**Hand-over after the customer visit: servo motor for an indexing axis**

The customer builds feeding modules for a large packaging-machine manufacturer, which reopens prices every January and expects about 3 % off. They need a brushless AC servo motor for a horizontal axis that starts and stops all day. No holding brake is needed.

**Volume and cost:** 12,000 a year; works cost at most €190.

**Ratings:** 1.5 kW, 3.05 N m continuous, 7.91 N m peak, 5000 rpm. Rotor inertia at most 1.0 kg cm². Their 460 V drive gives 4 A continuous and 12 A peak.

**Shaft load**, across the middle of the extension: 390 N at 5000 rpm, 850 N at 500 rpm. Bearing life 30,000 h at either.

**Fits their machine:**
- 80 mm register, 3 mm deep; four M6 screws on a 100 mm circle, put in from the motor's side
- coupling bore 16 mm, shaft 40 mm long from the mounting face, 5 × 5 × 25 key, M5 thread in the end
- existing M23 cables, one power and one signal, which must be able to leave forwards, sideways or to the rear
- feedback of 1024 sine periods a turn with single-turn serial data, on 9 V; a normally closed overheat contact

**Room, with the cables led forwards:** 100 mm square about the shaft, 170 mm behind the mounting face, 100 mm above the shaft's axis at the connectors. Mass at most 4.2 kg.

**Surroundings:** IP51, shaft horizontal or pointing down, 40 °C hall, full power without a fan. The mounting plate may be painted or bare.

**Our means:** press shop, turning, milling, grinding, gear cutting, sheet metal, welding, winding, impregnation, painting and assembly in house. Regular suppliers cover castings of all kinds, forgings, extrusions, mouldings, rubber, sintered parts, springs, circuit boards and plating.

## Design

**A rotor between two limits**

At 5000 rpm, 1.5 kW is 2.86 N m, so the 3.05 N m continuous rating sets the current and the 7.91 N m peak governs the magnets and the torque path. Inertia and length then fix the rotor's shape. Torque goes with D²L and inertia with D⁴L, so at equal torque the inertia grows with D².

I settle on 39 mm over the rotor's band and a core 50 mm long. The magnets, 114 g at a radius of about 17 mm, give 0.33 kg cm². The core gives 0.25, and the shaft and the rest about 0.25, so 0.83 in all. A 50 mm rotor would be shorter but would reach 0.83 × (50/39)² = 1.36, over the limit of 1.0. A 30 mm rotor would need 50 × (39/30)² = 85 mm of core. That adds 35 mm to a motor that is already 150 mm long behind its face, and breaks the 170 mm limit.

The rotor has eight poles, in two rows of sintered NdFeB magnets under a glass band. At 5000 rpm each magnet pulls outward with 0.0071 × 0.017 × 524² = 33 N. Eight in a row put 33 × 8 / (2π) = 42 N of tension into the band, about 6 MPa, where glass tape bears hundreds. Eight poles and twelve teeth cog 24 times a turn, every 15°, so I offset the rows by half of that, 7.5°. The core is 50 stamped sheets of 1 mm. The nibs that place the magnets are 3.75° off symmetry, so the second row uses the same sheet turned over and one die serves both.

**Copper, voltage and heat**

A one-piece stator sheet must be wound through its slot mouths, and the needle's lane stays empty of copper. I stamp single teeth instead, bond 146 sheets of 0.35 mm into each, wind them in the open and slide twelve together by tongue and groove. Each tooth then takes 74 turns of 0.67 mm copper, or 296 turns a phase. With an estimated 0.48 mWb a pole, the voltage at 1000 rpm is √3 × 4.44 × 66.7 Hz × 296 × 0.00048 × 0.866 × 0.966 = 61 V between lines. That makes 305 V at full speed, and about 330 V under load, below the drive's 460 V.

Warm, I expect 0.93 N m per ampere, so 3.05 N m takes 3.3 A. At 9.9 A I count on 8.5 N m after saturation, against the 7.91 required. Both currents suit the drive's 4 A and 12 A, which leave a fifth more at the peak should saturation take more.

A phase holds 42 m of wire: 42 × 0.0172 / 0.353 = 2.05 Ω. The copper loss at 3.3 A is 3 × 3.3² × 2.05 = 67 W cold and about 93 W at 120 °C, and at full speed the iron adds an estimated 24 W. This heat has to leave through the housing and the mounting plate, so the stack is shrunk 0.09 mm into an aluminium housing.

Moulded PPS caps carry the wire round the tooth ends. Folded PET liners 0.2 mm thick close round each side of a coil. PET is cheap and folds well, but it is good only to about 130 °C, and I return to that below.

**Housing and ends**

A cast housing with 1.5° of draft would leave 100.8 × tan 1.5° = 2.6 mm a side to turn away at the deep end of the bore. An extrusion has no draft, so I saw the housing from a 6063-T6 section and bore it. Iron is out on mass: the housing is about 0.6 kg in aluminium and would be 1.6 kg in iron, which takes 3.7 kg to 4.7. The section is 89.2 mm across, with its corners recessed so that the customer's M6 screws can be reached.

The front flange, rear housing and rear cover have pockets, windows and bosses that would take long milling. At 12,000 a year they are die-cast in A380, and only fits, faces and holes are machined. This and the single-tooth stamping are my main answers to the cost aim.

Aluminium grows more than steel, so the stack's grip eases when hot. Two 4 mm pins through the housing's underside enter a groove in the lowest tooth. If the grip were lost, each would carry 7.91 / (2 × 0.0373) = 106 N.

**Bearings and the way in for the rotor**

The load acts 35.2 mm ahead of the front bearing's middle, and the bearings are 87.8 mm apart. At 850 N the front one carries 850 × 123 / 87.8 = 1191 N and the rear one 341 N. At 390 N the front one carries 546 N. A 6303 with a rating of 13.5 kN lasts (13,500/546)³ × 10⁶ / (5000 × 60) = 50,000 h at full speed, and about 48,000 h at 850 N and 500 rpm.

A 6203, at 9.56 kN, would stay near 18,000 h. Its 40 mm seat also leaves no shoulder that a 39 mm rotor can pass. Behind the 47 mm seat I can leave a 41 mm opening, so the finished rotor goes in from the front and a circlip holds its bearing. The rear 6202 is 35 mm outside and passes the 40 mm stator bore. It slides in its seat under a wave washer, so the shaft can grow.

The shaft is C45, turned and ground. Its bending moment peaks at the front bearing: 850 × 35.2 / (π × 17³ / 32) = 62 MPa. The relief groove behind it, 16.6 mm across, sees 61 MPa. A notch factor of 3 for its square corner makes that 183 MPa, against about 280 for C45 in rotating bending.

The rear bearing's reaction bends the joint between flange and housing with 341 × 0.093 = 32 N m. One M4 tie screw taking it all, 85 mm from the far edge, would see about 370 N. There are four, with their heads sunk 2.2 mm below the mounting face.

**Connectors, encoder and wires**

Connectors on the rear end would add 41.6 mm and break the length limit. Straight ones on top would send plug and cable up through the 100 mm height. So two bought angled M23 receptacles stand on the rear housing, side by side, and each turns outward by half a turn.

A ring-shaped board behind the winding joins the coils. Its phase header and the thermal switches' socket reach through two windows in the bearing wall. Both receptacles are wired on the bench. The larger plug measures just under 15 mm across its corners, and the 17 mm holes in the pad let it through, so no wire is cut in service.

The encoder is a bought hollow-shaft unit for 120 °C. A spring-steel arm keeps its body from turning and lets it follow the shaft.

**Assembly and service**

The teeth are wound, closed into a ring, held by two moulded rings, fitted with switches and board, and impregnated. The warm housing takes the stator from the front. Rear housing, flange and rotor follow, then connectors, encoder and cover. The magnets pull the rotor sideways across a 0.5 mm gap, so it needs a guide on the way in and out. For service, the encoder is reached by removing four cover screws.

**Check against the brief**

- Speed, voltage, current and peak torque: met by calculation; to be tested. The heat of the continuous torque is judged under full power.
- Inertia: met, 0.83 kg cm².
- Bearing life: met for fatigue, 48,000 h at the worse load against 30,000; grease life to be tested.
- Machine and coupling interfaces: met, with a pilot of 80 × 2.7 mm, 7 mm holes on 100 mm, and a 16 × 40 mm shaft end with M5 thread and 5 mm keyway. Cable and drive interfaces: M23, 1024 periods and 9 V are as asked, but the customer must still give us the pin assignments and serial protocol. The cables can leave in all three directions, sideways each to its own side. The rear housing stands behind the two upper M6 screws, so they need a short or ball-ended key.
- Room: met, with 89.6 mm across the side labels, 150 mm behind the face and 87.2 mm above the axis. With the elbows turned sideways, their mouths stand 61 mm from the axis; turned to the rear, they end 169.5 mm behind the face, and the cables' plugs reach further.
- Mass: met, 3.7 kg against 4.2.
- IP51: to be tested. O-rings and a gasket close the joints, but the front relies on the bearing's own seal. The bore ahead of it takes a 17 × 47 × 7 lip seal; without one, a motor with its shaft upward would collect water there.
- Full power at 40 °C: missed with the PET liner, and the weakest point. I estimate a mean winding temperature of 113 to 126 °C on a black plate and 130 to 143 °C on a bare one. The outer layers run up to 7 °C hotter, so PET fails on the bare plate and, at worst, on the black one too. The 155 °C switches trip too late to protect it. The liner's die can also cut an aramid-faced polyester laminate of the same thickness, and the motor should not be released without it. The laminate is good to about 155 °C, only 5 above my hottest estimate, so a heat run on a bare plate must confirm it and show the encoder below 120 °C. Common FR4 also stops near 130 °C, so the link board needs a hotter grade.
- Works cost: not costed. That must be done before release, against €190 and the 3 % expected each January. The die-cast ends, the extruded housing, the single-tooth stamping and the shared rotor sheet serve it.

design.py (build123d, millimetres) builds the pieces and their assembly, and ends with product, the parts list, where each made piece names the folder of its shop programs. Its other words: bodies: what moves as one, the first standing still; joins: how the copies of a body hold; joints: a tree, each at 0 in the pose drawn; holds_by: the pair that keeps a setting, or hand, or load; cables: drawn only; order: each copy with the way it comes from, and how far; show: about six seconds of the product at work; stands: false if it is held, hung or bolted down; mounted: what a wall, door or bench holds; part_of: the larger machine; in_place: wound, tied or threaded where it sits; carries: the load of its use; yearly: how many are made in a year; spec: the ratings, loads, sizes and flows of such a product; drives: what moves each axis; tools: tool points with their payload. Part 1 of 2:

FILE: design.py
"""Low-inertia AC servo motor: 1.5 kW, 3.05 N m, 5000 rpm, 8 poles, 12 teeth, flange to IEC 60072-1.

The round pieces are built with Z along the shaft, toward the load, and Y toward the connectors.
"""
from functools import cache
from math import atan2, cos, degrees, hypot, radians, sin, tan

from build123d import *


# Front flange. Z = 0 is the mounting face; pilot and bolt circle to IEC 60072-1, FF100.
FLANGE, FLANGE_T, FLANGE_CORNER = 89.4, 9.9, 5
BOLT_CIRCLE, BOLT_HOLE = 100, 7
PILOT_D, PILOT_BORE, PILOT_H = 80, 72, 2.7
HUB_D, HUB_TOP, HUB_END, HUB_STEP = 53.2, 2, -25, (27.9, 0.6)
WEB_TOP, POCKET_FLOOR, POCKET_HALF, POCKET_LEAN = -1.2, -12.5, 27.5, 1.5
SERIAL, SERIAL_CORNER, SERIAL_Z, SERIAL_AT = (28, 9, 0.2), 1, -6.3, (270, 0)  # labels on the outer wall of two pockets
EJECTOR_R, EJECTOR_D, EJECTOR_ANGLE = 32.2, 5, 9
TIE_R, TIE_ANGLE = 47, 30
NOTCH_R, NOTCH_FLOOR, NOTCH_FLARE = 3.75, -6.2, 47
FRONT_BEARING = (17, 47, 14)  # 6303; its seat also takes the optional 17 x 47 x 7 lip seal
FRONT_BEARING_Z, FRONT_RACE, FRONT_SEAL = -8.2, 25.6, 36.4
FRONT_SHOULDER = FRONT_BEARING_Z - FRONT_BEARING[2]
SEAT_PLAY = 0.025  # both bearing seats are G7: the front ring is bonded, the rear one slides
ROTOR_PASSAGE = 41
MOAT, MOAT_FLOOR, WELL, WELL_D = (38.7, 41.4), -3, (23, 37), 6
CLIP_GROOVE_D, CLIP_GROOVE_W, CLIP_T, CLIP_GAP_AT = 49.5, 1.85, 1.75, 211  # DIN 472, 47 x 1.75
STOCK, DRAFT, CORE_DRAFT, BLEND = 0.5, 1.5, 3, 0.5

# Spigots and their O-rings
SPIGOT_L, SPIGOT_PLAY, LEAD_IN = 5.6, 0.05, 0.6
CORD, GLAND_W, GLAND_DEPTH, GLAND_AT = 1.5, 2.1, 1.15, 1.5

# Stator housing
AXIS_HEIGHT = FLANGE / 2
HOUSING_L, HALF, SHOULDER, RECESS_R = 100.8, 44.6, 28, 7
RAIL, PANEL, GROOVE = 19, 9.7, (41.7, 15.5)
STATOR_D, REAR_BORE, EXTRUDED_BORE = 76, 75, 73.5
TIE_TAP, TIE_DRILL = 14, 17
REAR_TAP, REAR_DRILL = 11, 13.5
JOINT_Z = -FLANGE_T - HOUSING_L
DOWEL, FRONT_DOWEL, REAR_DOWEL = (3, 10), (-17, -41), (41, 0)  # ISO 2338 m6; they clock flange and rear housing
DOWEL_GRIP, DOWEL_PLAY, DOWEL_DEPTH = 0.02, 0.1, 6  # tight in the stator housing, free in the castings
KEY_PIN, KEY_PINS_Z = (4, 8), (-48, -74)  # ISO 2338 m6, through the underside into the stator's groove
LABEL, LABEL_Z = (34, 19, 0.2), -86.5

# Rear housing. Z = 0 is its joint with the stator housing.
REAR_L, BAND_T, PAD_H, TOWER = 35.3, 2.8, 45.6, 36
UPPER_SCREW, LOWER_SCREW = (41, 24), (40.2, -21.5)
CUP_FRONT = [(TOWER, PAD_H + 1.1, 0.8), (TOWER, 19.4, 3.5), (43.7, 19.4, 2.5), (43.7, -27.8, 2.5), (36.8, -27.8, 1.5), (36.8, -22.2, 1), (20.4, -37.5, 12)]
CUP_REAR = [(35.3, PAD_H + 0.4, 0.8), (35.3, 18.4, 3.5), (43.1, 18.4, 2.5), (43.1, -25.4, 2.5), (37.2, -25.4, 1.5), (37.2, -21, 1), (20.2, -36.8, 12)]
REBATE = [(33.9, 44.2, 4.6), (33.9, 17, 2), (41.7, 17, 4.6), (41.7, -15, 4.6), (19.8, -35.4, 11)]
LAND, WALL_T = 2.5, BAND_T
COVER_T, GASKET_T, GASKET_GAP, GASKET_W = 2.5, 1.5, 1.15, 3.4
REBATE_Z = -REAR_L + 3
STOP_D, COVER_BOSS_D = 5.2, 8.4  # the cover lands on four stops, which set the gasket's squeeze at 23 %
DOME_D, DOME_H = 52, 3.3
COVER_SCREWS = [(side * x, y) for x, y in ((29, 26), (25, -24.5)) for side in (1, -1)]
BOSS_D, RIB_W = 6.4, 6
REAR_BEARING, REAR_RACE = (15, 35, 11), 21.4  # 6202
REAR_HUB_D, REAR_HUB_TOP, SPRING_SEAT, LIP_BORE = 42, 13.2, 0.5, 26
HUB_BEVEL = 2.4  # leads the hub into the link board and keeps nearly 5 mm of air to the coil ends
REAR_BEARING_Z = JOINT_Z + REAR_HUB_TOP
PHASE_WINDOW, SWITCH_WINDOW = (23.3, 32.7, 15.4), (23.3, 32.3, 10)  # for the stator's plugs: inner and outer radius, width
ARM_SCREW, ARM_SEAT, ARM_BAR = 32.5, -13.5, (6, 19)
EARTH_SCREW, EARTH_SEAT, LUG_T, WASHER_T = (3, 30), -11, 0.8, 0.5
M3_TAP, M3_DRILL = 6.6, 8.2

# Connectors: M23 x 1 angled receptacles with quick-lock flats. Their Z = 0 is the pad, X points to the mouth.
SWIVEL_Z, SWIVEL_X = -128.5, 20
BASE, BASE_T, BASE_SCREWS, NECK_TOP = 28, 4.3, 22.6, 13.4
LEAD_HOLE, WIRE_WAY, SWIVEL_D, SWIVEL_RING_Z = 17, 15.4, 20, 9  # the pad's hole passes the plugs
BARREL_Z, ELBOW_D, NECK_D, ELBOW_FRONT, ELBOW_BACK, MOUTH = 27, 26.2, 25, 23.6, -13.8, 41
ELBOW_TOP, CAP_SCREW, NOSE_R, SEAM, SEAM_R = (39.4, 41.6), -10.2, 7, 3.2, 5
RIB_CURL = ((2, 6.2, 39.6), (-3.5, 5.9, 40.1), (-6.8, 4.7, 40.9))
THREAD_D, BARREL_D, BARREL_BORE = 23, 21.8, 19.6
INSERT_BACK = 16
POWER_FLOOR, FEEDBACK_FLOOR = 28, 31
POWER_PINS = {"A": (-5.9, 0), "B": (-2.95, 5.1), "C": (2.95, 5.1), "D": (5.9, 0)}
POWER_KEYS, POWER_RIBS = (90, 25, 155, -32, 212), (90, 30, 150, -32, 212)
POWER_BLANKS = [(0, 0), (0, -3.6), (-3.4, -5.7), (3.4, -5.7), (0, -7)]
SWIVEL_IN, SWIVEL_OUT = 25, 229

# Shaft. Z = 0 is the mounting face; shaft end to IEC 60072-1, keyway to DIN 6885, end hole to DIN 332.
SHAFT_D, SHAFT_END, LAND_END, RELIEF_W = 16, 40, 3, 1.8
KEY_W, KEY_DEPTH, KEY_START, KEY_ANGLE = 5, 3, 8.5, 15  # for a 5 x 5 x 25 key, which goes in with the coupling
END_TAP, END_DRILL, END_SINK = 12.5, 17, 6.4
COLLAR_D, CORE_SEAT, BOND_PLAY, BEARING_GRIP = 22, 20, 0.08, 0.01  # bearing seats m5, for bearings with C3 clearance
CORE_KEY_W, CORE_KEY_DEPTH = 4, 2
SHAFT_CLIP_D, SHAFT_CLIP_W = 14.3, 1.1  # DIN 471, 15 x 1
TAIL_D, TAIL_Z, TAIL_END, TAIL_TAP, TAIL_DRILL = 10, -116.5, -130.5, 10, 13

# Stator. Twelve teeth are stacked, insulated and wound singly; each lies along X in its own coordinates.
TEETH, SHEETS, SHEET_T, STACK_FRONT = 12, 146, 0.35, -35.9
STACK = SHEETS * SHEET_T
STACK_REAR = STACK_FRONT - STACK
STATOR_BORE, TOOTH_W, SLOT_TOP, SLOT_FLOOR, SLOT_MOUTH, TIP_T = 40, 6, 21.5, 33, 2.2, 0.9
SHRINK, TONGUE_R, TONGUE_D = 0.09, 36.1, 1.8
KEY_GROOVE_W, KEY_GROOVE_FLOOR = KEY_PIN[0] + 0.1, 36.3
PEG, PEG_HOLE, PEG_GRIP, PEG_L = (35.4, 4.5), 1.5, 0.06, 3
LINER_T, LINER_BEND, LINER_PROUD, LINER_EAR, EAR_W = 0.2, 0.3, 3, 4, 11  # 3 mm of creepage at each end of the stack
FLAP_PLAY, LONG_FLAP_END, SHORT_FLAP_END = 0.03, 21.6, 25.6  # along the slot; the flaps overlap by 4
WIRE, WIRE_PITCH, LAYERS = 0.72, 0.74, (15, 14, 15, 11, 10, 6, 3)  # 74 turns, each layer in the grooves of the last; 0.67 of copper under the enamel
COIL_IN, COIL_OUT, COIL_BEND = TOOTH_W / 2 + LINER_T, SLOT_FLOOR - LINER_T, 1.5
COIL_LEAD, COIL_HOLE = (32.2, 4.3), 0.9
CAP_H, CAP_LIP, CAP_WALL, CAP_W, CAP_D, CAP_DRAFT = 12, 7, 1.2, 15, 70, 0.6
RING_D, RING_T = 72.8, 5
BOARD_D, BOARD_BORE, BOARD_T, BOARD_NOTCH = 74.4, 44, 1.6, 5
BOARD_Z = STACK_REAR - CAP_H - BOARD_T
SWITCH, SLEEVE_T, SWITCH_R, SWITCH_H, SWITCH_TEETH = (4.6, 10.5, 2.2), 0.5, 25.2, 9.9, (5, 9, 1)  # one on a coil of each phase

# The stator's plugs. Sizes are radial, across, and from the link board.
PLUG_R, PHASE_PLUG_AT, SWITCH_PLUG_AT = 26.8, 120, 60
PHASE_SHELL, PHASE_MATED, PHASE_PITCH, PHASE_HOLE = (5.4, 13.8, 12.8), 22.4, 4.2, 1.3
SWITCH_SHELL, SWITCH_MATED, SWITCH_PITCH = (4.4, 6.8, 13), 21, 3
SILO_L, PHASE_LEAD, SWITCH_LEAD, SWITCH_WIRE_R, SWITCH_WIRE_H = 7, 2, 1.3, 24, 9

# Rotor
POLES, SKEW, CORE_SHEETS, CORE_SHEET_T = 8, 7.5, 50, 1
CORE_L = CORE_SHEETS * CORE_SHEET_T
CORE_FRONT = STACK_FRONT - (STACK - CORE_L) / 2
CORE_D, NIB_W, NIB_H = 30, 1.5, 0.7
MAGNET_T, MAGNET_EDGE, MAGNET_HALF, GLUE = 4.2, 1.7, 19.3, 0.05
BAND_D, BALANCE_D, BALANCE_T = 39, 34, 4
COLLAR_END = CORE_FRONT + BALANCE_T

# Encoder and torque arm
ENCODER_D, ENCODER_L, ENCODER_Z, ENCODER_HUB, ENCODER_SCREW = 48, 23, -118.5, 16, 17
HUB_FLOOR, SOCKET_AT, SOCKET_Z = -134, 60, -13
ARM_T, ARM_BEND, ARM_W, ARM_LEG, ARM_TIP, ARM_PLATE, ARM_HOLE, ARM_SLOT = 0.5, 3, 16, 25.5, 37, 42, 18, 8.4
ARM_EYE, BEAM_W, SLIT_L, SLIT_W = 7, 1.5, 34, 1
BEAM_AT = ENCODER_SCREW - ARM_EYE / 2
SLIT_AT = BEAM_AT - SLIT_W / 2
SPACER_BORE, SPACER_D, SPACER_T = 3.1, 6, 1  # DIN 988, 3 x 6 x 1
ARM_Z = ENCODER_Z + SPACER_T  # two spacers keep the arm off the encoder's face, so that it bends either way
ARM_RISE = ARM_Z - JOINT_Z - ARM_SEAT
CLAMP = (8, ARM_W, 2)

BOTTOM = (Align.CENTER, Align.CENTER, Align.MIN)
TOP = (Align.CENTER, Align.CENTER, Align.MAX)


def polar(r, angle):
    return r * cos(radians(angle)), r * sin(radians(angle))


def slope(angle):
    return tan(radians(angle))


def turned(point, angle):
    """A point of the XY plane, turned about the origin; a corner radius stays with it."""
    return (*polar(hypot(*point[:2]), degrees(atan2(point[1], point[0])) + angle), *point[2:])


def both_sides(half):
    """The whole outline of which half is the right side, from the top down."""
    return [*half, *[(-p[0], *p[1:]) for p in reversed(half)]]


def inset(corners, by):
    """A clockwise outline of (x, y, radius), moved inward."""
    moved = []
    for before, here, after in zip(corners[-1:] + corners, corners, corners[1:] + corners[:1]):
        a, b = ((Vector(q[:2]) - Vector(p[:2])).normalized() for p, q in ((before, here), (here, after)))
        step = Vector(a.Y + b.Y, -a.X - b.X) * (by / (1 + a.dot(b)))
        moved.append((here[0] + step.X, here[1] + step.Y, here[2] + (by if a.cross(b).Z > 0 else -by)))
    return moved


def profile(corners, plane=Plane.XY):
    """A sketch through corners (x, y) or (x, y, radius)."""
    face = Face(Wire.make_polygon([p[:2] for p in corners]))
    for p in corners:
        if len(p) > 2 and p[2]:
            face = face.fillet_2d(p[2], [min(face.vertices(), key=lambda v: hypot(v.X - p[0], v.Y - p[1]))])
    return plane * (face if face.normal_at().Z > 0 else -face)


def section(corners):
    """A half section of (radius, z), ready to be revolved about Z."""
    return profile(corners, Plane.XZ)


def level(z):
    return Plane.XY.offset(z)


def drilled(d, depth, tap=0, tap_depth=0):
    """The room of a blind hole that runs from the origin toward -Z, with its thread at the major diameter."""
    mouth = [(tap / 2, 0), (tap / 2, -tap_depth), (d / 2, -tap_depth)] if tap else [(d / 2, 0)]
    return Solid.revolve(section([(0, 0), *mouth, (d / 2, -depth), (0, -depth - d / 2 / slope(59))]), 360, Axis.Z)


def dowel_hole(d, depth):
    """The room of a blind hole with a lead-in, from the origin toward -Z."""
    return Solid.revolve(section([(0, 0), (d / 2 + 0.3, 0), (d / 2, -0.3), (d / 2, -depth), (0, -depth - d / 2 / slope(59))]), 360, Axis.Z)


def spigot(bore, root, way):
    """Half section of a spigot with O-ring gland and lead-in, from its root at z = root, the way that it points."""
    r, floor = (bore - SPIGOT_PLAY) / 2, bore / 2 - GLAND_DEPTH
    steps = [(r, 0), (r, GLAND_AT), (floor, GLAND_AT), (floor, GLAND_AT + GLAND_W), (r, GLAND_AT + GLAND_W), (r, SPIGOT_L - LEAD_IN), (r - LEAD_IN, SPIGOT_L)]
    return [(x, root + way * z) for x, z in steps]


TIE_HOLES = [polar(TIE_R, TIE_ANGLE + 90 * k) for k in range(4)]
BOLT_HOLES = [polar(BOLT_CIRCLE / 2, 45 + 90 * k) for k in range(4)]
UPPER_HOLES, LOWER_HOLES = ([(side * x, y) for side in (1, -1)] for x, y in (UPPER_SCREW, LOWER_SCREW))
BASE_HOLES = [(a * BASE_SCREWS / 2, b * BASE_SCREWS / 2) for a in (1, -1) for b in (1, -1)]
PAD_HOLES = [(side * SWIVEL_X + x, SWIVEL_Z - JOINT_Z + z) for side in (-1, 1) for x, z in BASE_HOLES]
ARM_HOLES = [(ARM_SCREW, 0), (-ARM_SCREW, 0)]
TOOTH_ANGLES = [360 / TEETH * k for k in range(TEETH)]
HALF_PITCH = 180 / TEETH
PEG_HOLES = [(PEG[0], side * PEG[1]) for side in (1, -1)]
PHASE_WAYS, SWITCH_WAYS = [-PHASE_PITCH, 0, PHASE_PITCH], [-SWITCH_PITCH / 2, SWITCH_PITCH / 2]
# The 17 ways count clockwise from the top: 1 to 11 in the outer ring, 12 to 16 in the inner one, 17 in the middle.
FEEDBACK_WAYS = {**{n: polar(6, -90 + 360 / 11 * (6 - n)) for n in range(1, 12)}, **{n: polar(3, 90 - 66 * k) for n, k in zip(range(12, 17), (0, 1, 2, -2, -1))}, 17: (0, 0)}
ENCODER_PINS, SWITCH_PINS = (1, 2, 3, 4, 5, 6, 11, 12), (13, 14)
FEEDBACK_PINS = [FEEDBACK_WAYS[n] for n in ENCODER_PINS + SWITCH_PINS]


# ---------------------------------------------------------------- housings

@cache
def flange_casting():
    """The front flange as it leaves the die, with stock on the faces that are turned."""
    back, spigot_end, seat = -FLANGE_T - STOCK, -FLANGE_T - SPIGOT_L, FRONT_BEARING[1] / 2
    top, hub, ring = PILOT_H + STOCK, HUB_D / 2, PILOT_BORE / 2
    with BuildPart() as pocket:
        revolve(section([(hub, top + 1), (ring + 0.1, top + 1), (ring, top), (ring - POCKET_LEAN, POCKET_FLOOR, 1), (hub + 3.4, POCKET_FLOOR, 1), (hub, HUB_TOP)]), Axis.Z)
        extrude(profile([(0, 0), polar(60, -POCKET_HALF), polar(60, POCKET_HALF)], level(top + 1)), amount=-20, taper=CORE_DRAFT, mode=Mode.INTERSECT)
        left, *_, right = pocket.faces().sort_by(Axis.Y)
        fillet([edge for edge in left.edges() + right.edges() if edge.center().Z < top + 0.9], 0.9)
    with BuildPart() as relief:  # cores out each web from behind
        extrude(profile([(28.2, -5.5, 2), (33.8, -6.5, 2), (33.8, 6.5, 2), (28.2, 5.5, 2)], level(spigot_end - 1)), amount=WEB_TOP - 2.5 - spigot_end, taper=CORE_DRAFT)
        fillet(relief.edges().group_by(Axis.Z)[-1], BLEND)
    with BuildPart() as notch:  # round under the screw's head, flared on one side
        x, y = TIE_HOLES[0]
        edge, heel = FLANGE / 2, Vector(x, y) + Vector(polar(NOTCH_R, 270 - NOTCH_FLARE))
        toe = heel + Vector(polar(16, -NOTCH_FLARE))
        with BuildSketch(level(NOTCH_FLOOR)):
            with BuildLine():
                CenterArc((x, y), NOTCH_R, 90, 180 - NOTCH_FLARE)
                Polyline(heel, toe, (toe.X, y + NOTCH_R + 2), (edge, y + NOTCH_R + 2))
                RadiusArc((edge, y + NOTCH_R + 2), (edge - 2, y + NOTCH_R), 2)
                Line((edge - 2, y + NOTCH_R), (x, y + NOTCH_R))
            make_face()
        extrude(amount=8, dir=(0, 0, 1), taper=-CORE_DRAFT)
    with BuildPart() as moat:  # cores out the plate in front of the stator housing's face
        revolve(section([(MOAT[0], back), (MOAT[1], back), (MOAT[1] - 0.4, MOAT_FLOOR, 0.7), (MOAT[0] + 0.4, MOAT_FLOOR, 0.7)]), Axis.Z)
        with Locations(*[(*turned(WELL, 90 * k), back) for k in range(4)]):
            Cone(WELL_D / 2, WELL_D / 2 - 0.4, MOAT_FLOOR - back - 0.5, align=BOTTOM)
    with BuildPart() as flange:
        with BuildSketch(level(back)):
            RectangleRounded(FLANGE, FLANGE, FLANGE_CORNER)
        extrude(amount=FLANGE_T + 2 * STOCK, taper=DRAFT)
        Cylinder(ring + 1, 40, mode=Mode.SUBTRACT)
        revolve(section([
            (ROTOR_PASSAGE / 2, FRONT_SHOULDER + STOCK), (seat - 1.1, FRONT_SHOULDER + STOCK), (seat - 0.25, HUB_TOP + STOCK),
            (hub - 0.15, HUB_TOP + STOCK), (hub - 0.05, HUB_STEP[1]), HUB_STEP, (HUB_STEP[0] + 0.15, WEB_TOP, 0.8), (ring - 0.4, WEB_TOP, 0.6), (ring - 0.05, top),
            (PILOT_D / 2 + 0.4, top), (PILOT_D / 2 + 0.6, STOCK), (STATOR_D / 2 + 0.6, STOCK), (STATOR_D / 2 + 0.6, back),
            (STATOR_D / 2 + 0.35, spigot_end), (seat + 4.1, spigot_end, 1), (seat + 3.6, HUB_END, 1), (ROTOR_PASSAGE / 2 + 0.3, HUB_END)]), Axis.Z)
        add(moat.part, mode=Mode.SUBTRACT)
        with PolarLocations(0, 4):
            add(pocket.part, mode=Mode.SUBTRACT)
            add(notch.part, mode=Mode.SUBTRACT)
        with PolarLocations(0, 4, 45):
            add(relief.part, mode=Mode.SUBTRACT)
        with Locations(*[(*polar(EJECTOR_R, 45 + 90 * k + side * EJECTOR_ANGLE), WEB_TOP - 0.25) for k in range(4) for side in (1, -1)]):
            Cone(EJECTOR_D / 2 - 0.1, EJECTOR_D / 2, 0.3, align=BOTTOM, mode=Mode.SUBTRACT)
        with Locations(*[(x, y, back) for x, y in BOLT_HOLES]):
            Cone(BOLT_HOLE / 2 - 0.85, BOLT_HOLE / 2 - 0.25, FLANGE_T + 2 * STOCK, align=BOTTOM, mode=Mode.SUBTRACT)
    return flange.part


def make_front_flange():
    seat, groove = (FRONT_BEARING[1] + SEAT_PLAY) / 2, FRONT_BEARING_Z + CLIP_GROOVE_W
    with BuildPart() as flange:
        add(flange_casting())
        # mounting face, pilot, bearing seat and circlip groove
        revolve(section([
            (0, FRONT_SHOULDER), (seat, FRONT_SHOULDER), (seat, FRONT_BEARING_Z), (CLIP_GROOVE_D / 2, FRONT_BEARING_Z), (CLIP_GROOVE_D / 2, groove),
            (seat, groove), (seat, HUB_TOP - 1.2), (seat + 1.2, HUB_TOP), (HUB_D / 2 + 1, HUB_TOP), (HUB_D / 2 + 1, PILOT_H),
            (PILOT_D / 2 - 0.4, PILOT_H), (PILOT_D / 2, PILOT_H - 0.4),
            (PILOT_D / 2, 0), (70, 0), (70, 10), (0, 10)]), Axis.Z, mode=Mode.SUBTRACT)
        # joint face and spigot
        steps = spigot(STATOR_D, -FLANGE_T, -1)
        revolve(section([(70, -FLANGE_T), *steps, (70, steps[-1][1])]), Axis.Z, mode=Mode.SUBTRACT)
        with Locations(*BOLT_HOLES):
            Hole(BOLT_HOLE / 2)
        with Locations(*[(x, y, NOTCH_FLOOR) for x, y in TIE_HOLES]):
            Cylinder(4.5 / 2, 5, align=TOP, mode=Mode.SUBTRACT)
        with Locations(Location((*FRONT_DOWEL, -FLANGE_T), (180, 0, 0))):
            add(dowel_hole(DOWEL[0] + DOWEL_PLAY, DOWEL_DEPTH), mode=Mode.SUBTRACT)
    return flange.part


def housing_outline():
    upper = [(SHOULDER, HALF, 2.5), (SHOULDER, SHOULDER, RECESS_R), (HALF, SHOULDER, 1), (HALF, RAIL, 0.6), (*GROOVE, 0.8), (HALF, PANEL, 1.5)]
    return both_sides(upper + [(x, -y, r) for x, y, r in reversed(upper)])


def make_stator_housing():
    front, rear, shoulder = STATOR_D / 2, REAR_BORE / 2, STACK_REAR + FLANGE_T
    with BuildPart() as housing:
        extrude(profile(housing_outline()), amount=-HOUSING_L)
        # the stack stops on the step between the two bores
        revolve(section([(0, 0), (front + LEAD_IN, 0), (front, -2 * LEAD_IN), (front, shoulder), (rear, shoulder), (rear, 2 * LEAD_IN - HOUSING_L),
                         (rear + LEAD_IN, -HOUSING_L), (0, -HOUSING_L)]), Axis.Z, mode=Mode.SUBTRACT)
        with Locations(*TIE_HOLES):
            add(drilled(3.3, TIE_DRILL, 4, TIE_TAP), mode=Mode.SUBTRACT)
        with Locations(*[Location((x, y, -HOUSING_L), (180, 0, 0)) for x, y in UPPER_HOLES + LOWER_HOLES]):
            add(drilled(2.5, REAR_DRILL, 3, REAR_TAP), mode=Mode.SUBTRACT)
        # seats of the two dowels and of the stator's key pins
        with Locations(FRONT_DOWEL, Location((*REAR_DOWEL, -HOUSING_L), (180, 0, 0))):
            add(dowel_hole(DOWEL[0] - DOWEL_GRIP, DOWEL_DEPTH), mode=Mode.SUBTRACT)
        with Locations(*[Location((0, -HALF, z + FLANGE_T), (90, 0, 0)) for z in KEY_PINS_Z]):
            add(dowel_hole(KEY_PIN[0] - DOWEL_GRIP, KEY_PIN[1]), mode=Mode.SUBTRACT)
    return housing.part


def band_outline():
    side = [(HALF, RAIL, 3), (HALF - 1.1, (RAIL + PANEL) / 2, 6), (HALF, PANEL, 3)]
    return both_sides([CUP_FRONT[0], (TOWER, SHOULDER, 3), (HALF, SHOULDER, 2), *side, *[(x, -y, r) for x, y, r in reversed(side)],
                       (HALF, -SHOULDER, 1.5), (SHOULDER, -SHOULDER, RECESS_R), (SHOULDER, -HALF, 2.5)])


@cache
def rear_casting():
    """The rear housing as it leaves the die, with stock on the joint face, spigot, bearing seat, pad and gasket land."""
    rebate, land = both_sides(REBATE), REBATE_Z - STOCK
    depth, seat, hub, ring = -WALL_T - land, REAR_BEARING[1] / 2, REAR_HUB_D / 2, REAR_BORE / 2
    lean = depth * slope(2)
    with BuildPart() as room:
        loft([profile(inset(rebate, LAND + lean), level(-WALL_T)), profile(inset(rebate, LAND), level(land))], ruled=True)
        with Locations(*[(x, y, -WALL_T) for x, y in COVER_SCREWS]):
            Cone(COVER_BOSS_D / 2, COVER_BOSS_D / 2 + lean / 2, depth, align=TOP, mode=Mode.SUBTRACT)
        inner, outer, low = SWIVEL_X - BASE_SCREWS / 2, SWIVEL_X + BASE_SCREWS / 2, PAD_H - M3_DRILL - 1.8
        for side in (1, -1):  # ribs that take the connector screws
            for a, b in ((inner - RIB_W / 2, inner + RIB_W / 2), (outer - RIB_W / 2, TOWER)):
                extrude(profile([(side * a, PAD_H), (side * b, PAD_H), (side * b, low, 2.5), (side * a, low, 2.5)], level(land)), amount=depth, taper=-2, mode=Mode.SUBTRACT)
        with BuildSketch(level(ARM_SEAT - STOCK)):  # a bar under the whole width of each foot of the torque arm
            with Locations(*ARM_HOLES):
                RectangleRounded(*ARM_BAR, 1.5)
        extrude(amount=-WALL_T - ARM_SEAT + STOCK, taper=-CORE_DRAFT, mode=Mode.SUBTRACT)
        with Locations((*EARTH_SCREW, -WALL_T)):
            Cone(BOSS_D / 2 + 0.2, BOSS_D / 2 + 0.7, -WALL_T - EARTH_SEAT + STOCK, align=TOP, mode=Mode.SUBTRACT)
        fillet(room.edges().group_by(Axis.Z)[-1], BLEND)
    with BuildPart() as rib:
        extrude(profile([(hub - 1, -1.5), (ring - 2, -1.5), (ring - 2, 1.5), (hub - 1, 1.5)]), amount=SPIGOT_L - 1, taper=CORE_DRAFT + 1)
    with BuildPart() as rear:
        loft([profile(both_sides(CUP_FRONT), level(-BAND_T)), profile(both_sides(CUP_REAR), level(-REAR_L))], ruled=True)
        # the side panels run on from the stator housing and fade out toward the rear
        loft([profile(both_sides([(x - 1.6, y + 6), (x, y), (x, -y), (x - 1.6, -y - 6)]), level(z))
              for x, y, z in ((HALF - 0.05, PANEL, -BAND_T), (CUP_REAR[2][0] - 0.05, PANEL + 1, 1 - REAR_L))], ruled=True)
        loft([profile(band_outline(), level(-BAND_T)), profile(inset(band_outline(), 0.15), level(STOCK))], ruled=True)
        Cylinder(ring - 2, 2, align=BOTTOM, mode=Mode.SUBTRACT)
        revolve(section([(ring - 3.6, 0), (ring + 0.6, 0), (ring + 0.6, STOCK), (ring + 0.35, SPIGOT_L), (ring - 3.2, SPIGOT_L)]), Axis.Z)
        revolve(section([(0, 0), (hub + 0.6, 0), (hub, REAR_HUB_TOP + STOCK - HUB_BEVEL), (hub - HUB_BEVEL, REAR_HUB_TOP + STOCK), (0, REAR_HUB_TOP + STOCK)]), Axis.Z)
        with PolarLocations(0, 6, 30):
            add(rib.part)
        fillet([edge for floor in rear.faces().filter_by(Plane.XY).filter_by_position(Axis.Z, -0.1, 0.1) for edge in floor.edges()], BLEND)
        add(room.part, mode=Mode.SUBTRACT)
        loft([profile(inset(rebate, 0.2), level(land)), profile(rebate, level(-REAR_L))], ruled=True, mode=Mode.SUBTRACT)
        revolve(section([(0, -WALL_T), (LIP_BORE / 2, -WALL_T), (LIP_BORE / 2 + 0.35, SPRING_SEAT + STOCK), (seat - 0.9, SPRING_SEAT + STOCK),
                         (seat - 0.25, REAR_HUB_TOP + STOCK), (0, REAR_HUB_TOP + STOCK)]), Axis.Z, mode=Mode.SUBTRACT)
        for (near, far, width), angle in ((PHASE_WINDOW, PHASE_PLUG_AT), (SWITCH_WINDOW, SWITCH_PLUG_AT)):
            corners = [(near, width / 2, 1.5), (far, width / 2, 3.5), (far, -width / 2, 3.5), (near, -width / 2, 1.5)]
            extrude(profile([turned(p, angle) for p in corners], level(-WALL_T)), amount=WALL_T, taper=-CORE_DRAFT, mode=Mode.SUBTRACT)
    return rear.part


def make_rear_housing():
    seat, pad = (REAR_BEARING[1] + SEAT_PLAY) / 2, Plane.XZ.offset(-PAD_H)
    with BuildPart() as rear:
        add(rear_casting())
        # joint face, spigot and bearing seat
        steps = spigot(REAR_BORE, 0, 1)
        revolve(section([(70, 0), *steps, (70, steps[-1][1])]), Axis.Z, mode=Mode.SUBTRACT)
        revolve(section([(0, SPRING_SEAT), (seat, SPRING_SEAT), (seat, REAR_HUB_TOP - LEAD_IN), (seat + LEAD_IN, REAR_HUB_TOP), (25, REAR_HUB_TOP), (25, 20), (0, 20)]),
                Axis.Z, mode=Mode.SUBTRACT)
        # connector pad
        split(bisect_by=pad, keep=Keep.TOP)
        with Locations(*[Location((x, PAD_H, z), (-90, 0, 0)) for x, z in PAD_HOLES]):
            add(drilled(2.5, M3_DRILL, 3, M3_TAP), mode=Mode.SUBTRACT)
        with Locations(*[Location((side * SWIVEL_X, PAD_H, SWIVEL_Z - JOINT_Z), (-90, 0, 0)) for side in (1, -1)]):
            Cylinder(LEAD_HOLE / 2, 12, align=TOP, mode=Mode.SUBTRACT)
        # gasket land and the seats of torque arm and earth lug
        extrude(profile(inset(both_sides(REBATE), 0.25), level(REBATE_Z)), amount=-1, mode=Mode.SUBTRACT)
        with BuildSketch(level(ARM_SEAT)):
            with Locations(*ARM_HOLES):
                Rectangle(ARM_BAR[0] + 1, ARM_BAR[1] + 1)
        extrude(amount=-1, mode=Mode.SUBTRACT)
        with Locations((*EARTH_SCREW, EARTH_SEAT)):
            Cylinder(8 / 2, 1, align=TOP, mode=Mode.SUBTRACT)
        for spots, z in ((COVER_SCREWS, REBATE_Z), (ARM_HOLES, ARM_SEAT), ([EARTH_SCREW], EARTH_SEAT)):
            with Locations(*[Location((x, y, z), (180, 0, 0)) for x, y in spots]):
                add(drilled(2.5, M3_DRILL, 3, M3_TAP), mode=Mode.SUBTRACT)
        with Locations(*UPPER_HOLES, *LOWER_HOLES):
            Hole(3.4 / 2)
        with Locations(REAR_DOWEL):
            add(dowel_hole(DOWEL[0] + DOWEL_PLAY, DOWEL_DEPTH), mode=Mode.SUBTRACT)
    return rear.part


def make_rear_cover():
    """Z = 0 lies on the gasket. The dome gives room behind the encoder"""
    edge, dome = inset(both_sides(REBATE), 0.45), DOME_D / 2
    with BuildPart() as cover:
        loft([profile(edge), profile(inset(edge, 0.15), level(-COVER_T))], ruled=True)
        revolve(section([(0, -1), (dome + 2.5, -1), (dome + 2.5, -COVER_T), (dome, -COVER_T, 1.5), (dome - 2, -COVER_T - DOME_H, 3), (0, -COVER_T - DOME_H)]), Axis.Z)
        revolve(section([(0, 0), (dome - 1.6, 0), (dome - 3.6, -DOME_H, 1.5), (0, -DOME_H)]), Axis.Z, mode=Mode.SUBTRACT)
        with Locations(*COVER_SCREWS):
            Cone(STOP_D / 2 + 0.05, STOP_D / 2, GASKET_GAP, align=BOTTOM)
            Cone(1.65, 1.68, GASKET_GAP, align=BOTTOM, mode=Mode.SUBTRACT)
            Cone(1.9, 1.65, COVER_T, align=TOP, mode=Mode.SUBTRACT)
    return cover.part


def make_cover_gasket():
    edge = inset(both_sides(REBATE), 0.45)
    with BuildPart() as gasket:
        with BuildSketch():
            add(profile(edge))
            add(profile(inset(edge, GASKET_W)), mode=Mode.SUBTRACT)
            with Locations(*COVER_SCREWS):
                Circle(COVER_BOSS_D / 2 + 0.7)
            add(profile(edge), mode=Mode.INTERSECT)
            with Locations(*COVER_SCREWS):
                Circle(STOP_D / 2 + 0.15, mode=Mode.SUBTRACT)
        extrude(amount=GASKET_T)
    return gasket.part


def make_warning_label():
    with BuildPart() as label:
        with BuildSketch():
            RectangleRounded(*LABEL[:2], 2.5)
        extrude(amount=LABEL[2])
    return label.part


POCKET_TILT = degrees(atan2(POCKET_LEAN, PILOT_H + STOCK - POCKET_FLOOR))
SERIAL_R = PILOT_BORE / 2 - (PILOT_H + STOCK - SERIAL_Z) * slope(POCKET_TILT)


def make_serial_label():
    """Z = 0 is the middle of its sticky side; it curves up toward both ends."""
    length, width, thickness = SERIAL
    with BuildPart() as label:
        with Locations((0, 0, SERIAL_R)):
            Cylinder(SERIAL_R, width, rotation=(90, 0, 0))
            Cylinder(SERIAL_R - thickness, width, rotation=(90, 0, 0), mode=Mode.SUBTRACT)
        with BuildSketch():
            RectangleRounded(2 * SERIAL_R * sin(length / 2 / SERIAL_R), width, SERIAL_CORNER)
        extrude(amount=SERIAL_R / 2, mode=Mode.INTERSECT)
    return label.part


# ---------------------------------------------------------------- stator

def in_slot(along, off):
    """A point beside the middle of the slot on a tooth's +Y side, so far off it toward the tooth."""
    return turned((along, -off), HALF_PITCH)


TOOTH_NECK, TOOTH_TIP = (SLOT_TOP, TOOTH_W / 2), in_slot(STATOR_BORE / 2 + TIP_T, SLOT_MOUTH / 2)


def key_groove():
    return profile([(KEY_GROOVE_FLOOR, KEY_GROOVE_W / 2, 0.3), (HALF, KEY_GROOVE_W / 2), (HALF, -KEY_GROOVE_W / 2), (KEY_GROOVE_FLOOR, -KEY_GROOVE_W / 2, 0.3)])


def make_stator_lamination():
    """One tooth with its share of the yoke. Its tongue enters the next one's groove; the key pins enter the lowest tooth's back"""
    side = [in_slot(STATOR_BORE / 2 - 1, SLOT_MOUTH / 2), (*TOOTH_TIP, 0.3), (*TOOTH_NECK, 0.3), (SLOT_FLOOR, TOOTH_W / 2, 0.4),
            (SLOT_FLOOR, SLOT_FLOOR * slope(HALF_PITCH)), in_slot(HALF, 0)]
    with BuildPart() as sheet:
        with BuildSketch():
            Circle((STATOR_D + SHRINK) / 2)
            Circle(STATOR_BORE / 2, mode=Mode.SUBTRACT)
            add(profile(side + [(p[0], -p[1], *p[2:]) for p in reversed(side)]), mode=Mode.INTERSECT)
            with Locations(polar(TONGUE_R, HALF_PITCH)):
                Circle(TONGUE_D / 2)
            with Locations(polar(TONGUE_R, -HALF_PITCH)):
                Circle(TONGUE_D / 2, mode=Mode.SUBTRACT)
            add(key_groove(), mode=Mode.SUBTRACT)
            with Locations(*PEG_HOLES):
                Circle(PEG_HOLE / 2, mode=Mode.SUBTRACT)
        extrude(amount=SHEET_T)
    return sheet.part


def liner_path():
    """The liner's outer face, clockwise round one side of a coil: long flap, slot floor, flank, back of the tooth's tip, short flap."""
    inside = 2 * FLAP_PLAY + LINER_T
    tip = Axis((*TOOTH_NECK, 0), Vector(TOOTH_TIP) - Vector(TOOTH_NECK)).intersect(Axis((*in_slot(0, inside), 0), (*polar(1, HALF_PITCH), 0)))
    floor_end = (SLOT_FLOOR, SLOT_FLOOR * slope(HALF_PITCH) - FLAP_PLAY / cos(radians(HALF_PITCH)))
    return [in_slot(LONG_FLAP_END, FLAP_PLAY), floor_end, (SLOT_FLOOR, TOOTH_W / 2), TOOTH_NECK, (tip.X, tip.Y), in_slot(SHORT_FLAP_END, inside)]


def folded_liner(path):
    """Film along such a path. The long flap has an ear at each end, which stands between the end turns of two phases."""
    ways = [(Vector(b) - Vector(a)).normalized() for a, b in zip(path, path[1:])]
    inward = [Vector(way.Y, -way.X) * LINER_T for way in ways]
    inner = [Vector(p) + (a + b) / (1 + a.dot(b) / LINER_T ** 2) for p, a, b in zip(path, inward[:1] + inward, inward + inward[-1:])]
    radii = [0, *[1] * (len(path) - 2), 0]
    wall = [(*p, r * (LINER_BEND + LINER_T)) for p, r in zip(path, radii)] + [(p.X, p.Y, r * LINER_BEND) for p, r in zip(inner[::-1], radii)]
    ear = [Vector(path[0]) + ways[0] * along + inward[0] * deep for along, deep in ((0, 0), (EAR_W, 0), (EAR_W, 1), (0, 1))]
    with BuildPart() as liner:
        extrude(profile(wall), amount=STACK / 2 + LINER_PROUD, both=True)
        extrude(profile([(p.X, p.Y) for p in ear]), amount=STACK / 2 + LINER_PROUD + LINER_EAR, both=True)
    return liner.part


def make_slot_liner():
    """Z = 0 is the middle of the stack. Its flaps are folded over the wound coil, so that it closes all round it"""
    return folded_liner(liner_path())


def make_end_cap():
    """Pegged onto the end of a tooth, at Z = 0. The liners lap its crown, which carries the wire round"""
    half, bore = TOOTH_W / 2, STATOR_BORE / 2
    side = [(bore - 0.2, 3.9, 0.3), (bore + 0.75, 3.9, 0.3), (*TOOTH_NECK, 0.4)]
    lip = [(bore + 0.15, 0, 5), *side, *[(x, -y, r) for x, y, r in reversed(side)]]
    with BuildPart() as wall:
        Cone(CAP_D / 2, CAP_D / 2 - CAP_H * slope(CAP_DRAFT), CAP_H, align=BOTTOM)
        extrude(profile([(SLOT_FLOOR, -CAP_W / 2, 0.4), (HALF, -CAP_W / 2), (HALF, CAP_W / 2), (SLOT_FLOOR, CAP_W / 2, 0.4)]), amount=CAP_H, taper=CAP_DRAFT, mode=Mode.INTERSECT)
        for y in (COIL_LEAD[1], -COIL_LEAD[1]):  # wire guides
            extrude(profile([(y - 0.5, CAP_LIP), (y + 0.5, CAP_LIP), (y + 0.7, CAP_H), (y - 0.7, CAP_H)], Plane.YZ.offset(SLOT_FLOOR - 1)), amount=4, mode=Mode.SUBTRACT)
    with BuildPart() as cap:
        crown = both_sides([(half, LINER_PROUD + COIL_BEND, COIL_BEND), (half, 0)])
        extrude(profile(crown, Plane.YZ.offset(SLOT_TOP - 0.6)), amount=SLOT_FLOOR - SLOT_TOP + 1, dir=(1, 0, 0))
        loft([profile(lip), profile(inset(lip, CAP_LIP * slope(CAP_DRAFT)), level(CAP_LIP))], ruled=True)
        add(wall.part)
        with BuildSketch():  # the foot, on which the retaining ring stops
            Circle(BOARD_D / 2)
            with Locations((SLOT_FLOOR + 0.3, 0)):
                Rectangle(6, CAP_W + 1, align=(Align.MIN, Align.CENTER), mode=Mode.INTERSECT)
            add(key_groove(), mode=Mode.SUBTRACT)
        extrude(amount=CAP_WALL)
        peg = (PEG_HOLE + PEG_GRIP) / 2
        with Locations(*PEG_HOLES):
            add(Solid.revolve(section([(0, 0), (peg, 0), (peg, 1 - PEG_L), (peg - 0.3, -PEG_L), (0, -PEG_L)]), 360, Axis.Z))
        with BuildSketch():
            with Locations(((SLOT_TOP + SLOT_FLOOR) / 2, 0)):
                RectangleRounded(SLOT_FLOOR - SLOT_TOP - 0.6, TOOTH_W - 2 * CAP_WALL, 0.8)
        extrude(amount=LINER_PROUD + COIL_BEND - CAP_WALL, taper=CORE_DRAFT, mode=Mode.SUBTRACT)
    return cap.part


def make_retaining_ring():
    """Slides over the twelve end caps down to their feet, at Z = 0, and holds the teeth together until the housing grips them"""
    low, high = (CAP_D / 2 - (CAP_WALL + z) * slope(CAP_DRAFT) for z in (LEAD_IN, RING_T))
    with BuildPart() as ring:
        revolve(section([(low + LEAD_IN, 0), (RING_D / 2, 0), (RING_D / 2 - RING_T * slope(CAP_DRAFT), RING_T), (high, RING_T), (low, LEAD_IN)]), Axis.Z)
    return ring.part


@cache
def make_coil():
    """Seven layers round a tooth, whose rear end is at Z = 0. Both ends of the wire rise through the link board"""
    corner = COIL_IN - COIL_BEND
    with BuildSketch(level(-LINER_PROUD)) as bundle:
        for layer, count in enumerate(LAYERS):
            with Locations((COIL_OUT - (count + layer % 2) * WIRE_PITCH / 2, COIL_IN + WIRE / 2 + layer * WIRE_PITCH * sin(radians(60)))):
                SlotCenterToCenter((count - 1) * WIRE_PITCH, WIRE)
    turns, bend = bundle.sketch.face(), Axis((0, corner, -LINER_PROUD), (1, 0, 0))
    with BuildPart() as coil:
        extrude(turns, amount=STACK + 2 * LINER_PROUD, dir=(0, 0, 1))
        end_turn = revolve(turns, bend, -90, mode=Mode.PRIVATE)
        add([end_turn, mirror(end_turn, Plane.XZ, mode=Mode.PRIVATE)])
        extrude(turns.rotate(bend, -90), amount=2 * corner, dir=(0, -1, 0))
        add(coil.part.rotate(Axis((0, 0, STACK / 2), (1, 0, 0)), 180))
        with Locations(*[(COIL_LEAD[0], side * COIL_LEAD[1], -CAP_LIP) for side in (1, -1)]):
            Cylinder(WIRE / 2, CAP_H + BOARD_T + 1 - CAP_LIP, align=TOP)
    return coil.part


def coil_lead(tooth, side):
    return turned((COIL_LEAD[0], side * COIL_LEAD[1]), TOOTH_ANGLES[tooth])


PHASE_PADS = [turned((PLUG_R, y), PHASE_PLUG_AT) for y in PHASE_WAYS]


def board_outline():
    """Only its notch lets the stator pass the key pins, so the plugs always face their windows."""
    with BuildSketch() as board:
        Circle(BOARD_D / 2)
        Circle(BOARD_BORE / 2, mode=Mode.SUBTRACT)
        with Locations((0, -KEY_GROOVE_FLOOR)):
            RectangleRounded(BOARD_NOTCH, 3, 0.5, align=(Align.CENTER, Align.MAX), mode=Mode.SUBTRACT)
        with Locations(Rot(0, 0, SWITCH_PLUG_AT) * Pos(PLUG_R, 0)):
            RectangleRounded(SWITCH_SHELL[0] + 0.2, SWITCH_SHELL[1] + 0.2, 0.6, mode=Mode.SUBTRACT)
    return board.sketch


def make_link_board():
    """Joins four coils in series for each phase, and the phases in star. No low-voltage copper lies on it"""
    with BuildPart() as board:
        with BuildSketch():
            add(board_outline())
            with Locations(*[coil_lead(k, side) for k in range(TEETH) for side in (1, -1)]):
                Circle(COIL_HOLE / 2, mode=Mode.SUBTRACT)
            with Locations(*PHASE_PADS):
                Circle(PHASE_HOLE / 2, mode=Mode.SUBTRACT)
        extrude(amount=BOARD_T)
    return board.part


def make_thermal_switch():
    """A flat bimetal capsule along Y, with a lead at each end"""
    with BuildPart() as switch:
        Box(*SWITCH)
        fillet(switch.edges().filter_by(Axis.Y), 0.6)
    return switch.part


def make_switch_sleeve():
    """Reinforced insulation, shrunk shut round the capsule's double-insulated leads"""
    with BuildPart() as sleeve:
        Box(*(size + 2 * SLEEVE_T for size in SWITCH))
        fillet(sleeve.edges().filter_by(Axis.Y), 0.6 + SLEEVE_T)
        add(make_thermal_switch(), mode=Mode.SUBTRACT)
        Cylinder(SWITCH_LEAD / 2, 2 * SWITCH[1], rotation=(90, 0, 0), mode=Mode.SUBTRACT)
    return sleeve.part


SWITCH_SEAT = Pos(SWITCH_R, 0, -SWITCH_H)

def make_switch_bed():
    """Lies on a coil's rear end turn and leads its heat to the switch"""
    with BuildPart() as bed:
        with Locations(SWITCH_SEAT * Pos(0, 0, SWITCH[2] / 2)):
            Box(SWITCH[0], SWITCH[1] - 4, 2.8, align=BOTTOM)
        add([SWITCH_SEAT * make_switch_sleeve(), make_coil()], mode=Mode.SUBTRACT)
    return bed.part.solids().sort_by(SortBy.VOLUME)[-1]


def silos(ways, size, play):
    """One square sleeve for each contact. The first has two corners cut, so that the plug goes in one way only."""
    half = (size + play) / 2
    keyed = [(-half, -half), (half - 0.8, -half), (half, 0.8 - half), (half, half - 0.8), (half - 0.8, half), (-half, half)]
    square = [(-half, -half), (half, -half), (half, half), (-half, half)]
    return [profile([(x, y + way) for x, y in (square if k else keyed)]) for k, way in enumerate(ways)]


def socket(shell, ways):
    """A socket's housing that stands on Z = 0, with a ramp for the plug's latch toward +X."""
    deep, wide, high = shell
    with BuildPart() as housing:
        with BuildSketch():
            RectangleRounded(deep, wide, 0.6)
        extrude(amount=high)
        extrude(profile([(deep / 2, high - 1), (deep / 2 + 1, high - 3.4), (deep / 2, high - 3.4)], Plane.XZ), amount=1.4, both=True)
        for silo in silos(ways, ways[1] - ways[0] - 0.7, 0.1):
            extrude(Pos(0, 0, high) * silo, amount=-SILO_L - 0.2, mode=Mode.SUBTRACT)
    return housing.part


def plug(shell, ways, mated, wire):
    """The crimp plug for that socket, as it sits in it."""
    deep, wide, high = shell
    with BuildPart() as housing:
        with BuildSketch(level(high)):
            RectangleRounded(deep, wide, 0.6)
        extrude(amount=mated - high)
        for silo in silos(ways, ways[1] - ways[0] - 0.7, 0):
            extrude(Pos(0, 0, high) * silo, amount=-SILO_L)
        latch = [(0, high + 3), (1.1, high + 3), (1.1, high - 3.5), (0.4, high - 3.5), (1.1, high - 5), (1.9, high - 5), (1.9, mated - 1), (1.1, mated - 1), (1.1, high + 4), (0, high + 4)]
        extrude(profile([(deep / 2 + x, z) for x, z in latch], Plane.XZ), amount=1.6, both=True)
        with Locations(*[(0, y, mated) for y in ways]):
            Cylinder(wire / 2 + 0.2, 4, align=TOP, mode=Mode.SUBTRACT)
    return housing.part


def make_phase_header():
    """Its three pins are soldered into the link board"""
    with BuildPart() as header:
        add(socket(PHASE_SHELL, PHASE_WAYS))
        with Locations(*[(0, y) for y in PHASE_WAYS]):
            Cylinder(PHASE_HOLE / 2 - 0.1, BOARD_T + 1.5, align=TOP)
    return header.part


def make_phase_plug():
    return plug(PHASE_SHELL, PHASE_WAYS, PHASE_MATED, PHASE_LEAD)


def make_switch_socket():
    """Crimped to the switches' leads and bonded into the link board. Its contacts lie 4 deep in the housing, 8 of creepage from the nearest pad"""
    deep, wide, _ = SWITCH_SHELL
    with BuildPart() as housing:
        add(socket(SWITCH_SHELL, SWITCH_WAYS))
        with BuildSketch():
            RectangleRounded(deep, wide, 0.6)
        extrude(amount=-BOARD_T)
        with BuildSketch():
            RectangleRounded(deep, wide + 3, 0.6)
        extrude(amount=1)
        with Locations(*[(0, y, -BOARD_T) for y in SWITCH_WAYS]):
            Cylinder(SWITCH_LEAD / 2 + 0.2, 4, align=BOTTOM, mode=Mode.SUBTRACT)
    return housing.part


def make_switch_plug():
    return plug(SWITCH_SHELL, SWITCH_WAYS, SWITCH_MATED, SWITCH_LEAD)


# ---------------------------------------------------------------- rotor

def shaft_steps():
    """The shaft's half section from the drive end to the tail, as (radius, z)."""
    end, front, collar, core, rear, tail = (d / 2 for d in (SHAFT_D, FRONT_BEARING[0] + BEARING_GRIP, COLLAR_D, CORE_SEAT - BOND_PLAY, REAR_BEARING[0] + BEARING_GRIP, TAIL_D - 0.01))
    groove = REAR_BEARING_Z - REAR_BEARING[2]
    return [
        (end - 0.8, SHAFT_END), (end, SHAFT_END - 0.8), (end, LAND_END + RELIEF_W), (end - 0.2, LAND_END + RELIEF_W), (end - 0.2, LAND_END),
        (front - 0.4, LAND_END), (front, LAND_END - 0.7), (front, FRONT_SHOULDER + RELIEF_W), (front - 0.2, FRONT_SHOULDER + RELIEF_W), (front - 0.2, FRONT_SHOULDER),
        (collar - 0.3, FRONT_SHOULDER), (collar, FRONT_SHOULDER - 0.3), (collar, COLLAR_END),
        (core - 0.2, COLLAR_END), (core - 0.2, COLLAR_END - RELIEF_W), (core, COLLAR_END - RELIEF_W), (core, REAR_BEARING_Z + 0.9), (core - 0.5, REAR_BEARING_Z),
        (rear - 0.2, REAR_BEARING_Z), (rear - 0.2, REAR_BEARING_Z - RELIEF_W), (rear, REAR_BEARING_Z - RELIEF_W), (rear, groove),
        (SHAFT_CLIP_D / 2, groove), (SHAFT_CLIP_D / 2, groove - SHAFT_CLIP_W), (rear, groove - SHAFT_CLIP_W), (rear, TAIL_Z + 0.9), (rear - 0.5, TAIL_Z),
        (tail - 0.2, TAIL_Z), (tail - 0.2, TAIL_Z - RELIEF_W), (tail, TAIL_Z - RELIEF_W), (tail, TAIL_END + 0.5), (tail - 0.5, TAIL_END)]


def make_shaft():
    with BuildPart() as shaft:
        revolve(section([(0, SHAFT_END), *shaft_steps(), (0, TAIL_END)]), Axis.Z)
        with Locations((0, 0, SHAFT_END)):
            add(drilled(4.2, END_DRILL, 5, END_TAP), mode=Mode.SUBTRACT)
            Cone(0, END_SINK / 2, END_SINK / 2 * slope(60), align=TOP, mode=Mode.SUBTRACT)
        with Locations(Location((0, 0, TAIL_END), (180, 0, 0))):  # for the encoder's screw
            add(drilled(3.3, TAIL_DRILL, 4, TAIL_TAP), mode=Mode.SUBTRACT)
            Cone(0, 2.5, 2.5 * slope(60), align=TOP, mode=Mode.SUBTRACT)
        with BuildSketch(Plane.XZ.offset(KEY_DEPTH - SHAFT_D / 2)):
            with Locations((0, SHAFT_END)):
                SlotOverall(2 * (SHAFT_END - KEY_START), KEY_W, rotation=90)
        extrude(amount=-2 * KEY_DEPTH, mode=Mode.SUBTRACT)
        with BuildSketch(Plane.XZ.offset(CORE_KEY_DEPTH - CORE_SEAT / 2)):  # for the laminations' tongues
            with Locations((0, REAR_BEARING_Z)):
                SlotCenterToCenter(2 * (CORE_FRONT - REAR_BEARING_Z), CORE_KEY_W, rotation=90)
        extrude(amount=-2 * CORE_KEY_DEPTH, mode=Mode.SUBTRACT)
    return shaft.part


def make_rotor_lamination():
    """The ring of nibs is turned half the skew from symmetry about the tongue, so the rear row is the same sheet turned over"""
    with BuildPart() as sheet:
        with BuildSketch():
            Circle(CORE_D / 2)
            with PolarLocations(CORE_D / 2, POLES, (SKEW + 360 / POLES) / 2):
                RectangleRounded(2 * NIB_H, NIB_W, 0.3)
            Circle(CORE_SEAT / 2, mode=Mode.SUBTRACT)
            with Locations((0, CORE_SEAT / 2)):
                RectangleRounded(CORE_KEY_W - 0.1, 2 * CORE_KEY_DEPTH - 0.4, 0.5)
        extrude(amount=CORE_SHEET_T)
    return sheet.part


def magnet_face():
    root = CORE_D / 2 + GLUE
    arcs = [Edge.make_three_point_arc(polar(edge, -MAGNET_HALF), (middle, 0), polar(edge, MAGNET_HALF)) for edge, middle in ((root, root), (CORE_D / 2 + MAGNET_EDGE, CORE_D / 2 + MAGNET_T))]
    return Face(Wire([*arcs, *[Edge.make_line(arcs[0] @ t, arcs[1] @ t) for t in (0, 1)]]))


def make_magnet():
    """Crowned, with edges 0.4 of its middle"""
    with BuildPart() as magnet:
        extrude(magnet_face(), amount=CORE_L / 2, dir=(0, 0, 1))
    return magnet.part


MAGNET_SEATS = [Pos(0, 0, z) * Rot(0, 0, 360 / POLES * k + turn) for z, turn in ((-CORE_L / 2, SKEW / 2), (-CORE_L, -SKEW / 2)) for k in range(POLES)]


def make_magnet_band():
    """Glass tape, whose resin fills the valleys between the magnets"""
    with BuildPart() as band:
        Cylinder(BAND_D / 2, CORE_L, align=TOP)
        Cylinder(CORE_D / 2 + MAGNET_EDGE + 0.3, CORE_L, align=TOP, mode=Mode.SUBTRACT)
        for seat in MAGNET_SEATS:
            extrude(seat * magnet_face(), amount=CORE_L / 2, dir=(0, 0, 1), mode=Mode.SUBTRACT)
    return band.part


def make_balance_ring():
    with BuildPart() as ring:
        Cylinder(BALANCE_D / 2, BALANCE_T, align=BOTTOM)
        Hole(CORE_SEAT / 2)
        chamfer(ring.edges().filter_by(GeomType.CIRCLE), 0.3)
    return ring.part


# ---------------------------------------------------------------- encoder

def arm_plate():
    """The middle of the torque arm, with an eye for each of the encoder's screws."""
    with BuildSketch() as plate:
        RectangleRounded(ARM_PLATE, 2 * (BEAM_AT + BEAM_W), 1.5)
        with Locations((0, ENCODER_SCREW), (0, -ENCODER_SCREW)):
            Circle(ARM_EYE / 2)
        fillet([corner for corner in plate.vertices() if abs(corner.X) < ARM_EYE and abs(corner.Y) < ENCODER_SCREW], 0.5)
    return plate.sketch


def make_torque_arm():
    """Z = 0 lies on the two spacers at the encoder's front. The slots let the encoder be turned to its zero.
    A slit leaves each eye on a beam. The legs give along X and the beams along Y, so the encoder follows the shaft but can't turn"""
    def face(depth):
        half = [(ARM_TIP, -ARM_RISE - depth), (ARM_LEG - depth, -ARM_RISE - depth, ARM_BEND + depth), (ARM_LEG - depth, ARM_T - depth, ARM_BEND + ARM_T - depth)]
        return both_sides(half)
    with BuildPart() as arm:
        extrude(profile(face(0) + face(ARM_T)[::-1], Plane.XZ), amount=ARM_W / 2, both=True)
        extrude(arm_plate(), amount=ARM_T)
        with BuildSketch():
            Circle(ARM_HOLE / 2)
            with Locations((0, ENCODER_SCREW), (0, -ENCODER_SCREW)):
                Circle(3.4 / 2)
            with Locations(*ARM_HOLES):
                SlotOverall(ARM_SLOT, 3.4, rotation=90)
            with Locations((0, SLIT_AT), (0, -SLIT_AT)):
                SlotOverall(SLIT_L, SLIT_W)
        extrude(amount=2 * ARM_RISE, both=True, mode=Mode.SUBTRACT)
    return arm.part


def make_clamp_plate():
    """Presses the whole width of a foot onto its seat"""
    with BuildPart() as plate:
        with BuildSketch():
            RectangleRounded(*CLAMP[:2], 1)
            Circle(3.4 / 2, mode=Mode.SUBTRACT)
        extrude(amount=CLAMP[2])
    return plate.part


SOCKET = Rot(0, 0, SOCKET_AT) * Pos(ENCODER_D / 2, 0, SOCKET_Z)


def make_encoder_body():
    """Z = 0 is its front"""
    r = ENCODER_D / 2
    with BuildPart() as body:
        revolve(section([(ENCODER_HUB / 2 + 0.03, 0), (r - 1, 0, 0.5), (r - 1, -7), (r, -7), (r, -ENCODER_L, 2), (ENCODER_HUB / 2 + 0.03, -ENCODER_L)]), Axis.Z)
        with Locations((0, ENCODER_SCREW), (0, -ENCODER_SCREW)):
            add(drilled(2.5, 6, 3, 5), mode=Mode.SUBTRACT)
        with Locations(SOCKET):
            Box(4, 13.4, 6)
            Box(8, 11, 3.4, mode=Mode.SUBTRACT)
            with Locations((0, 0, 2)):
                Box(8, 3.2, 0.8, mode=Mode.SUBTRACT)
    return body.part


def make_encoder_hub():
    """Z = 0 bears on the shaft's shoulder"""
    r, bore, deep, floor, end = ENCODER_HUB / 2, TAIL_D / 2, TAIL_END - TAIL_Z - 0.5, HUB_FLOOR - TAIL_Z, ENCODER_Z - ENCODER_L - TAIL_Z
    with BuildPart() as hub:
        revolve(section([(bore + 0.4, 0), (r, 0), (r, end), (4, end), (4, floor), (2.2, floor), (2.2, deep), (bore, deep), (bore, -0.4)]), Axis.Z)
    return hub.part


def make_encoder_plug():
    """Eight ways, keyed by a rib"""
    with BuildPart() as plug:
        Box(8, 10.9, 3.3)
        with Locations((0, 0, 1.95)):
            Box(8, 3, 0.7)
    return plug.part


# ---------------------------------------------------------------- connectors

def across(x):
    """The plane across a connector's barrel at x, with its origin on the barrel's axis."""
    return Plane(origin=(x, 0, BARREL_Z), x_dir=(0, 1, 0), z_dir=(1, 0, 0))


BARREL_AXIS = Axis((0, 0, BARREL_Z), (1, 0, 0))
ALONG_BARREL = Plane(origin=(0, 0, BARREL_Z), x_dir=(1, 0, 0), z_dir=(0, -1, 0))


@cache
def make_connector_base():
    with BuildPart() as base:
        with BuildSketch():
            RectangleRounded(BASE, BASE, 2.7)
        extrude(amount=NECK_TOP, taper=1.5)
        revolve(section([(0, 0), (21, 0), (21, BASE_T), (16.6, BASE_T), (13, 10.6), (12.2, 10.6), (12.2, NECK_TOP), (0, NECK_TOP)]), Axis.Z, mode=Mode.INTERSECT)
        with Locations(Rot(0, 0, 62) * Pos(12.4, 0, 6)):  # lug on the neck
            Box(2.6, 3.2, NECK_TOP - 6.4, align=BOTTOM)
        with Locations(*[(x, y, BASE_T) for x, y in BASE_HOLES]):
            Cylinder(1.6, BASE_T, align=TOP, mode=Mode.SUBTRACT)
            Cylinder(3.2, NECK_TOP, align=BOTTOM, mode=Mode.SUBTRACT)
        # swivel bore and O-ring groove
        revolve(section([(0, 0), (10.8, 0), (10.8, 3.6), (SWIVEL_D / 2, 3.6), (SWIVEL_D / 2, NECK_TOP), (0, NECK_TOP)]), Axis.Z, mode=Mode.SUBTRACT)
        revolve(section([(11.3, 0), (13.3, 0), (13.3, GLAND_DEPTH), (11.3, GLAND_DEPTH)]), Axis.Z, mode=Mode.SUBTRACT)
    return base.part
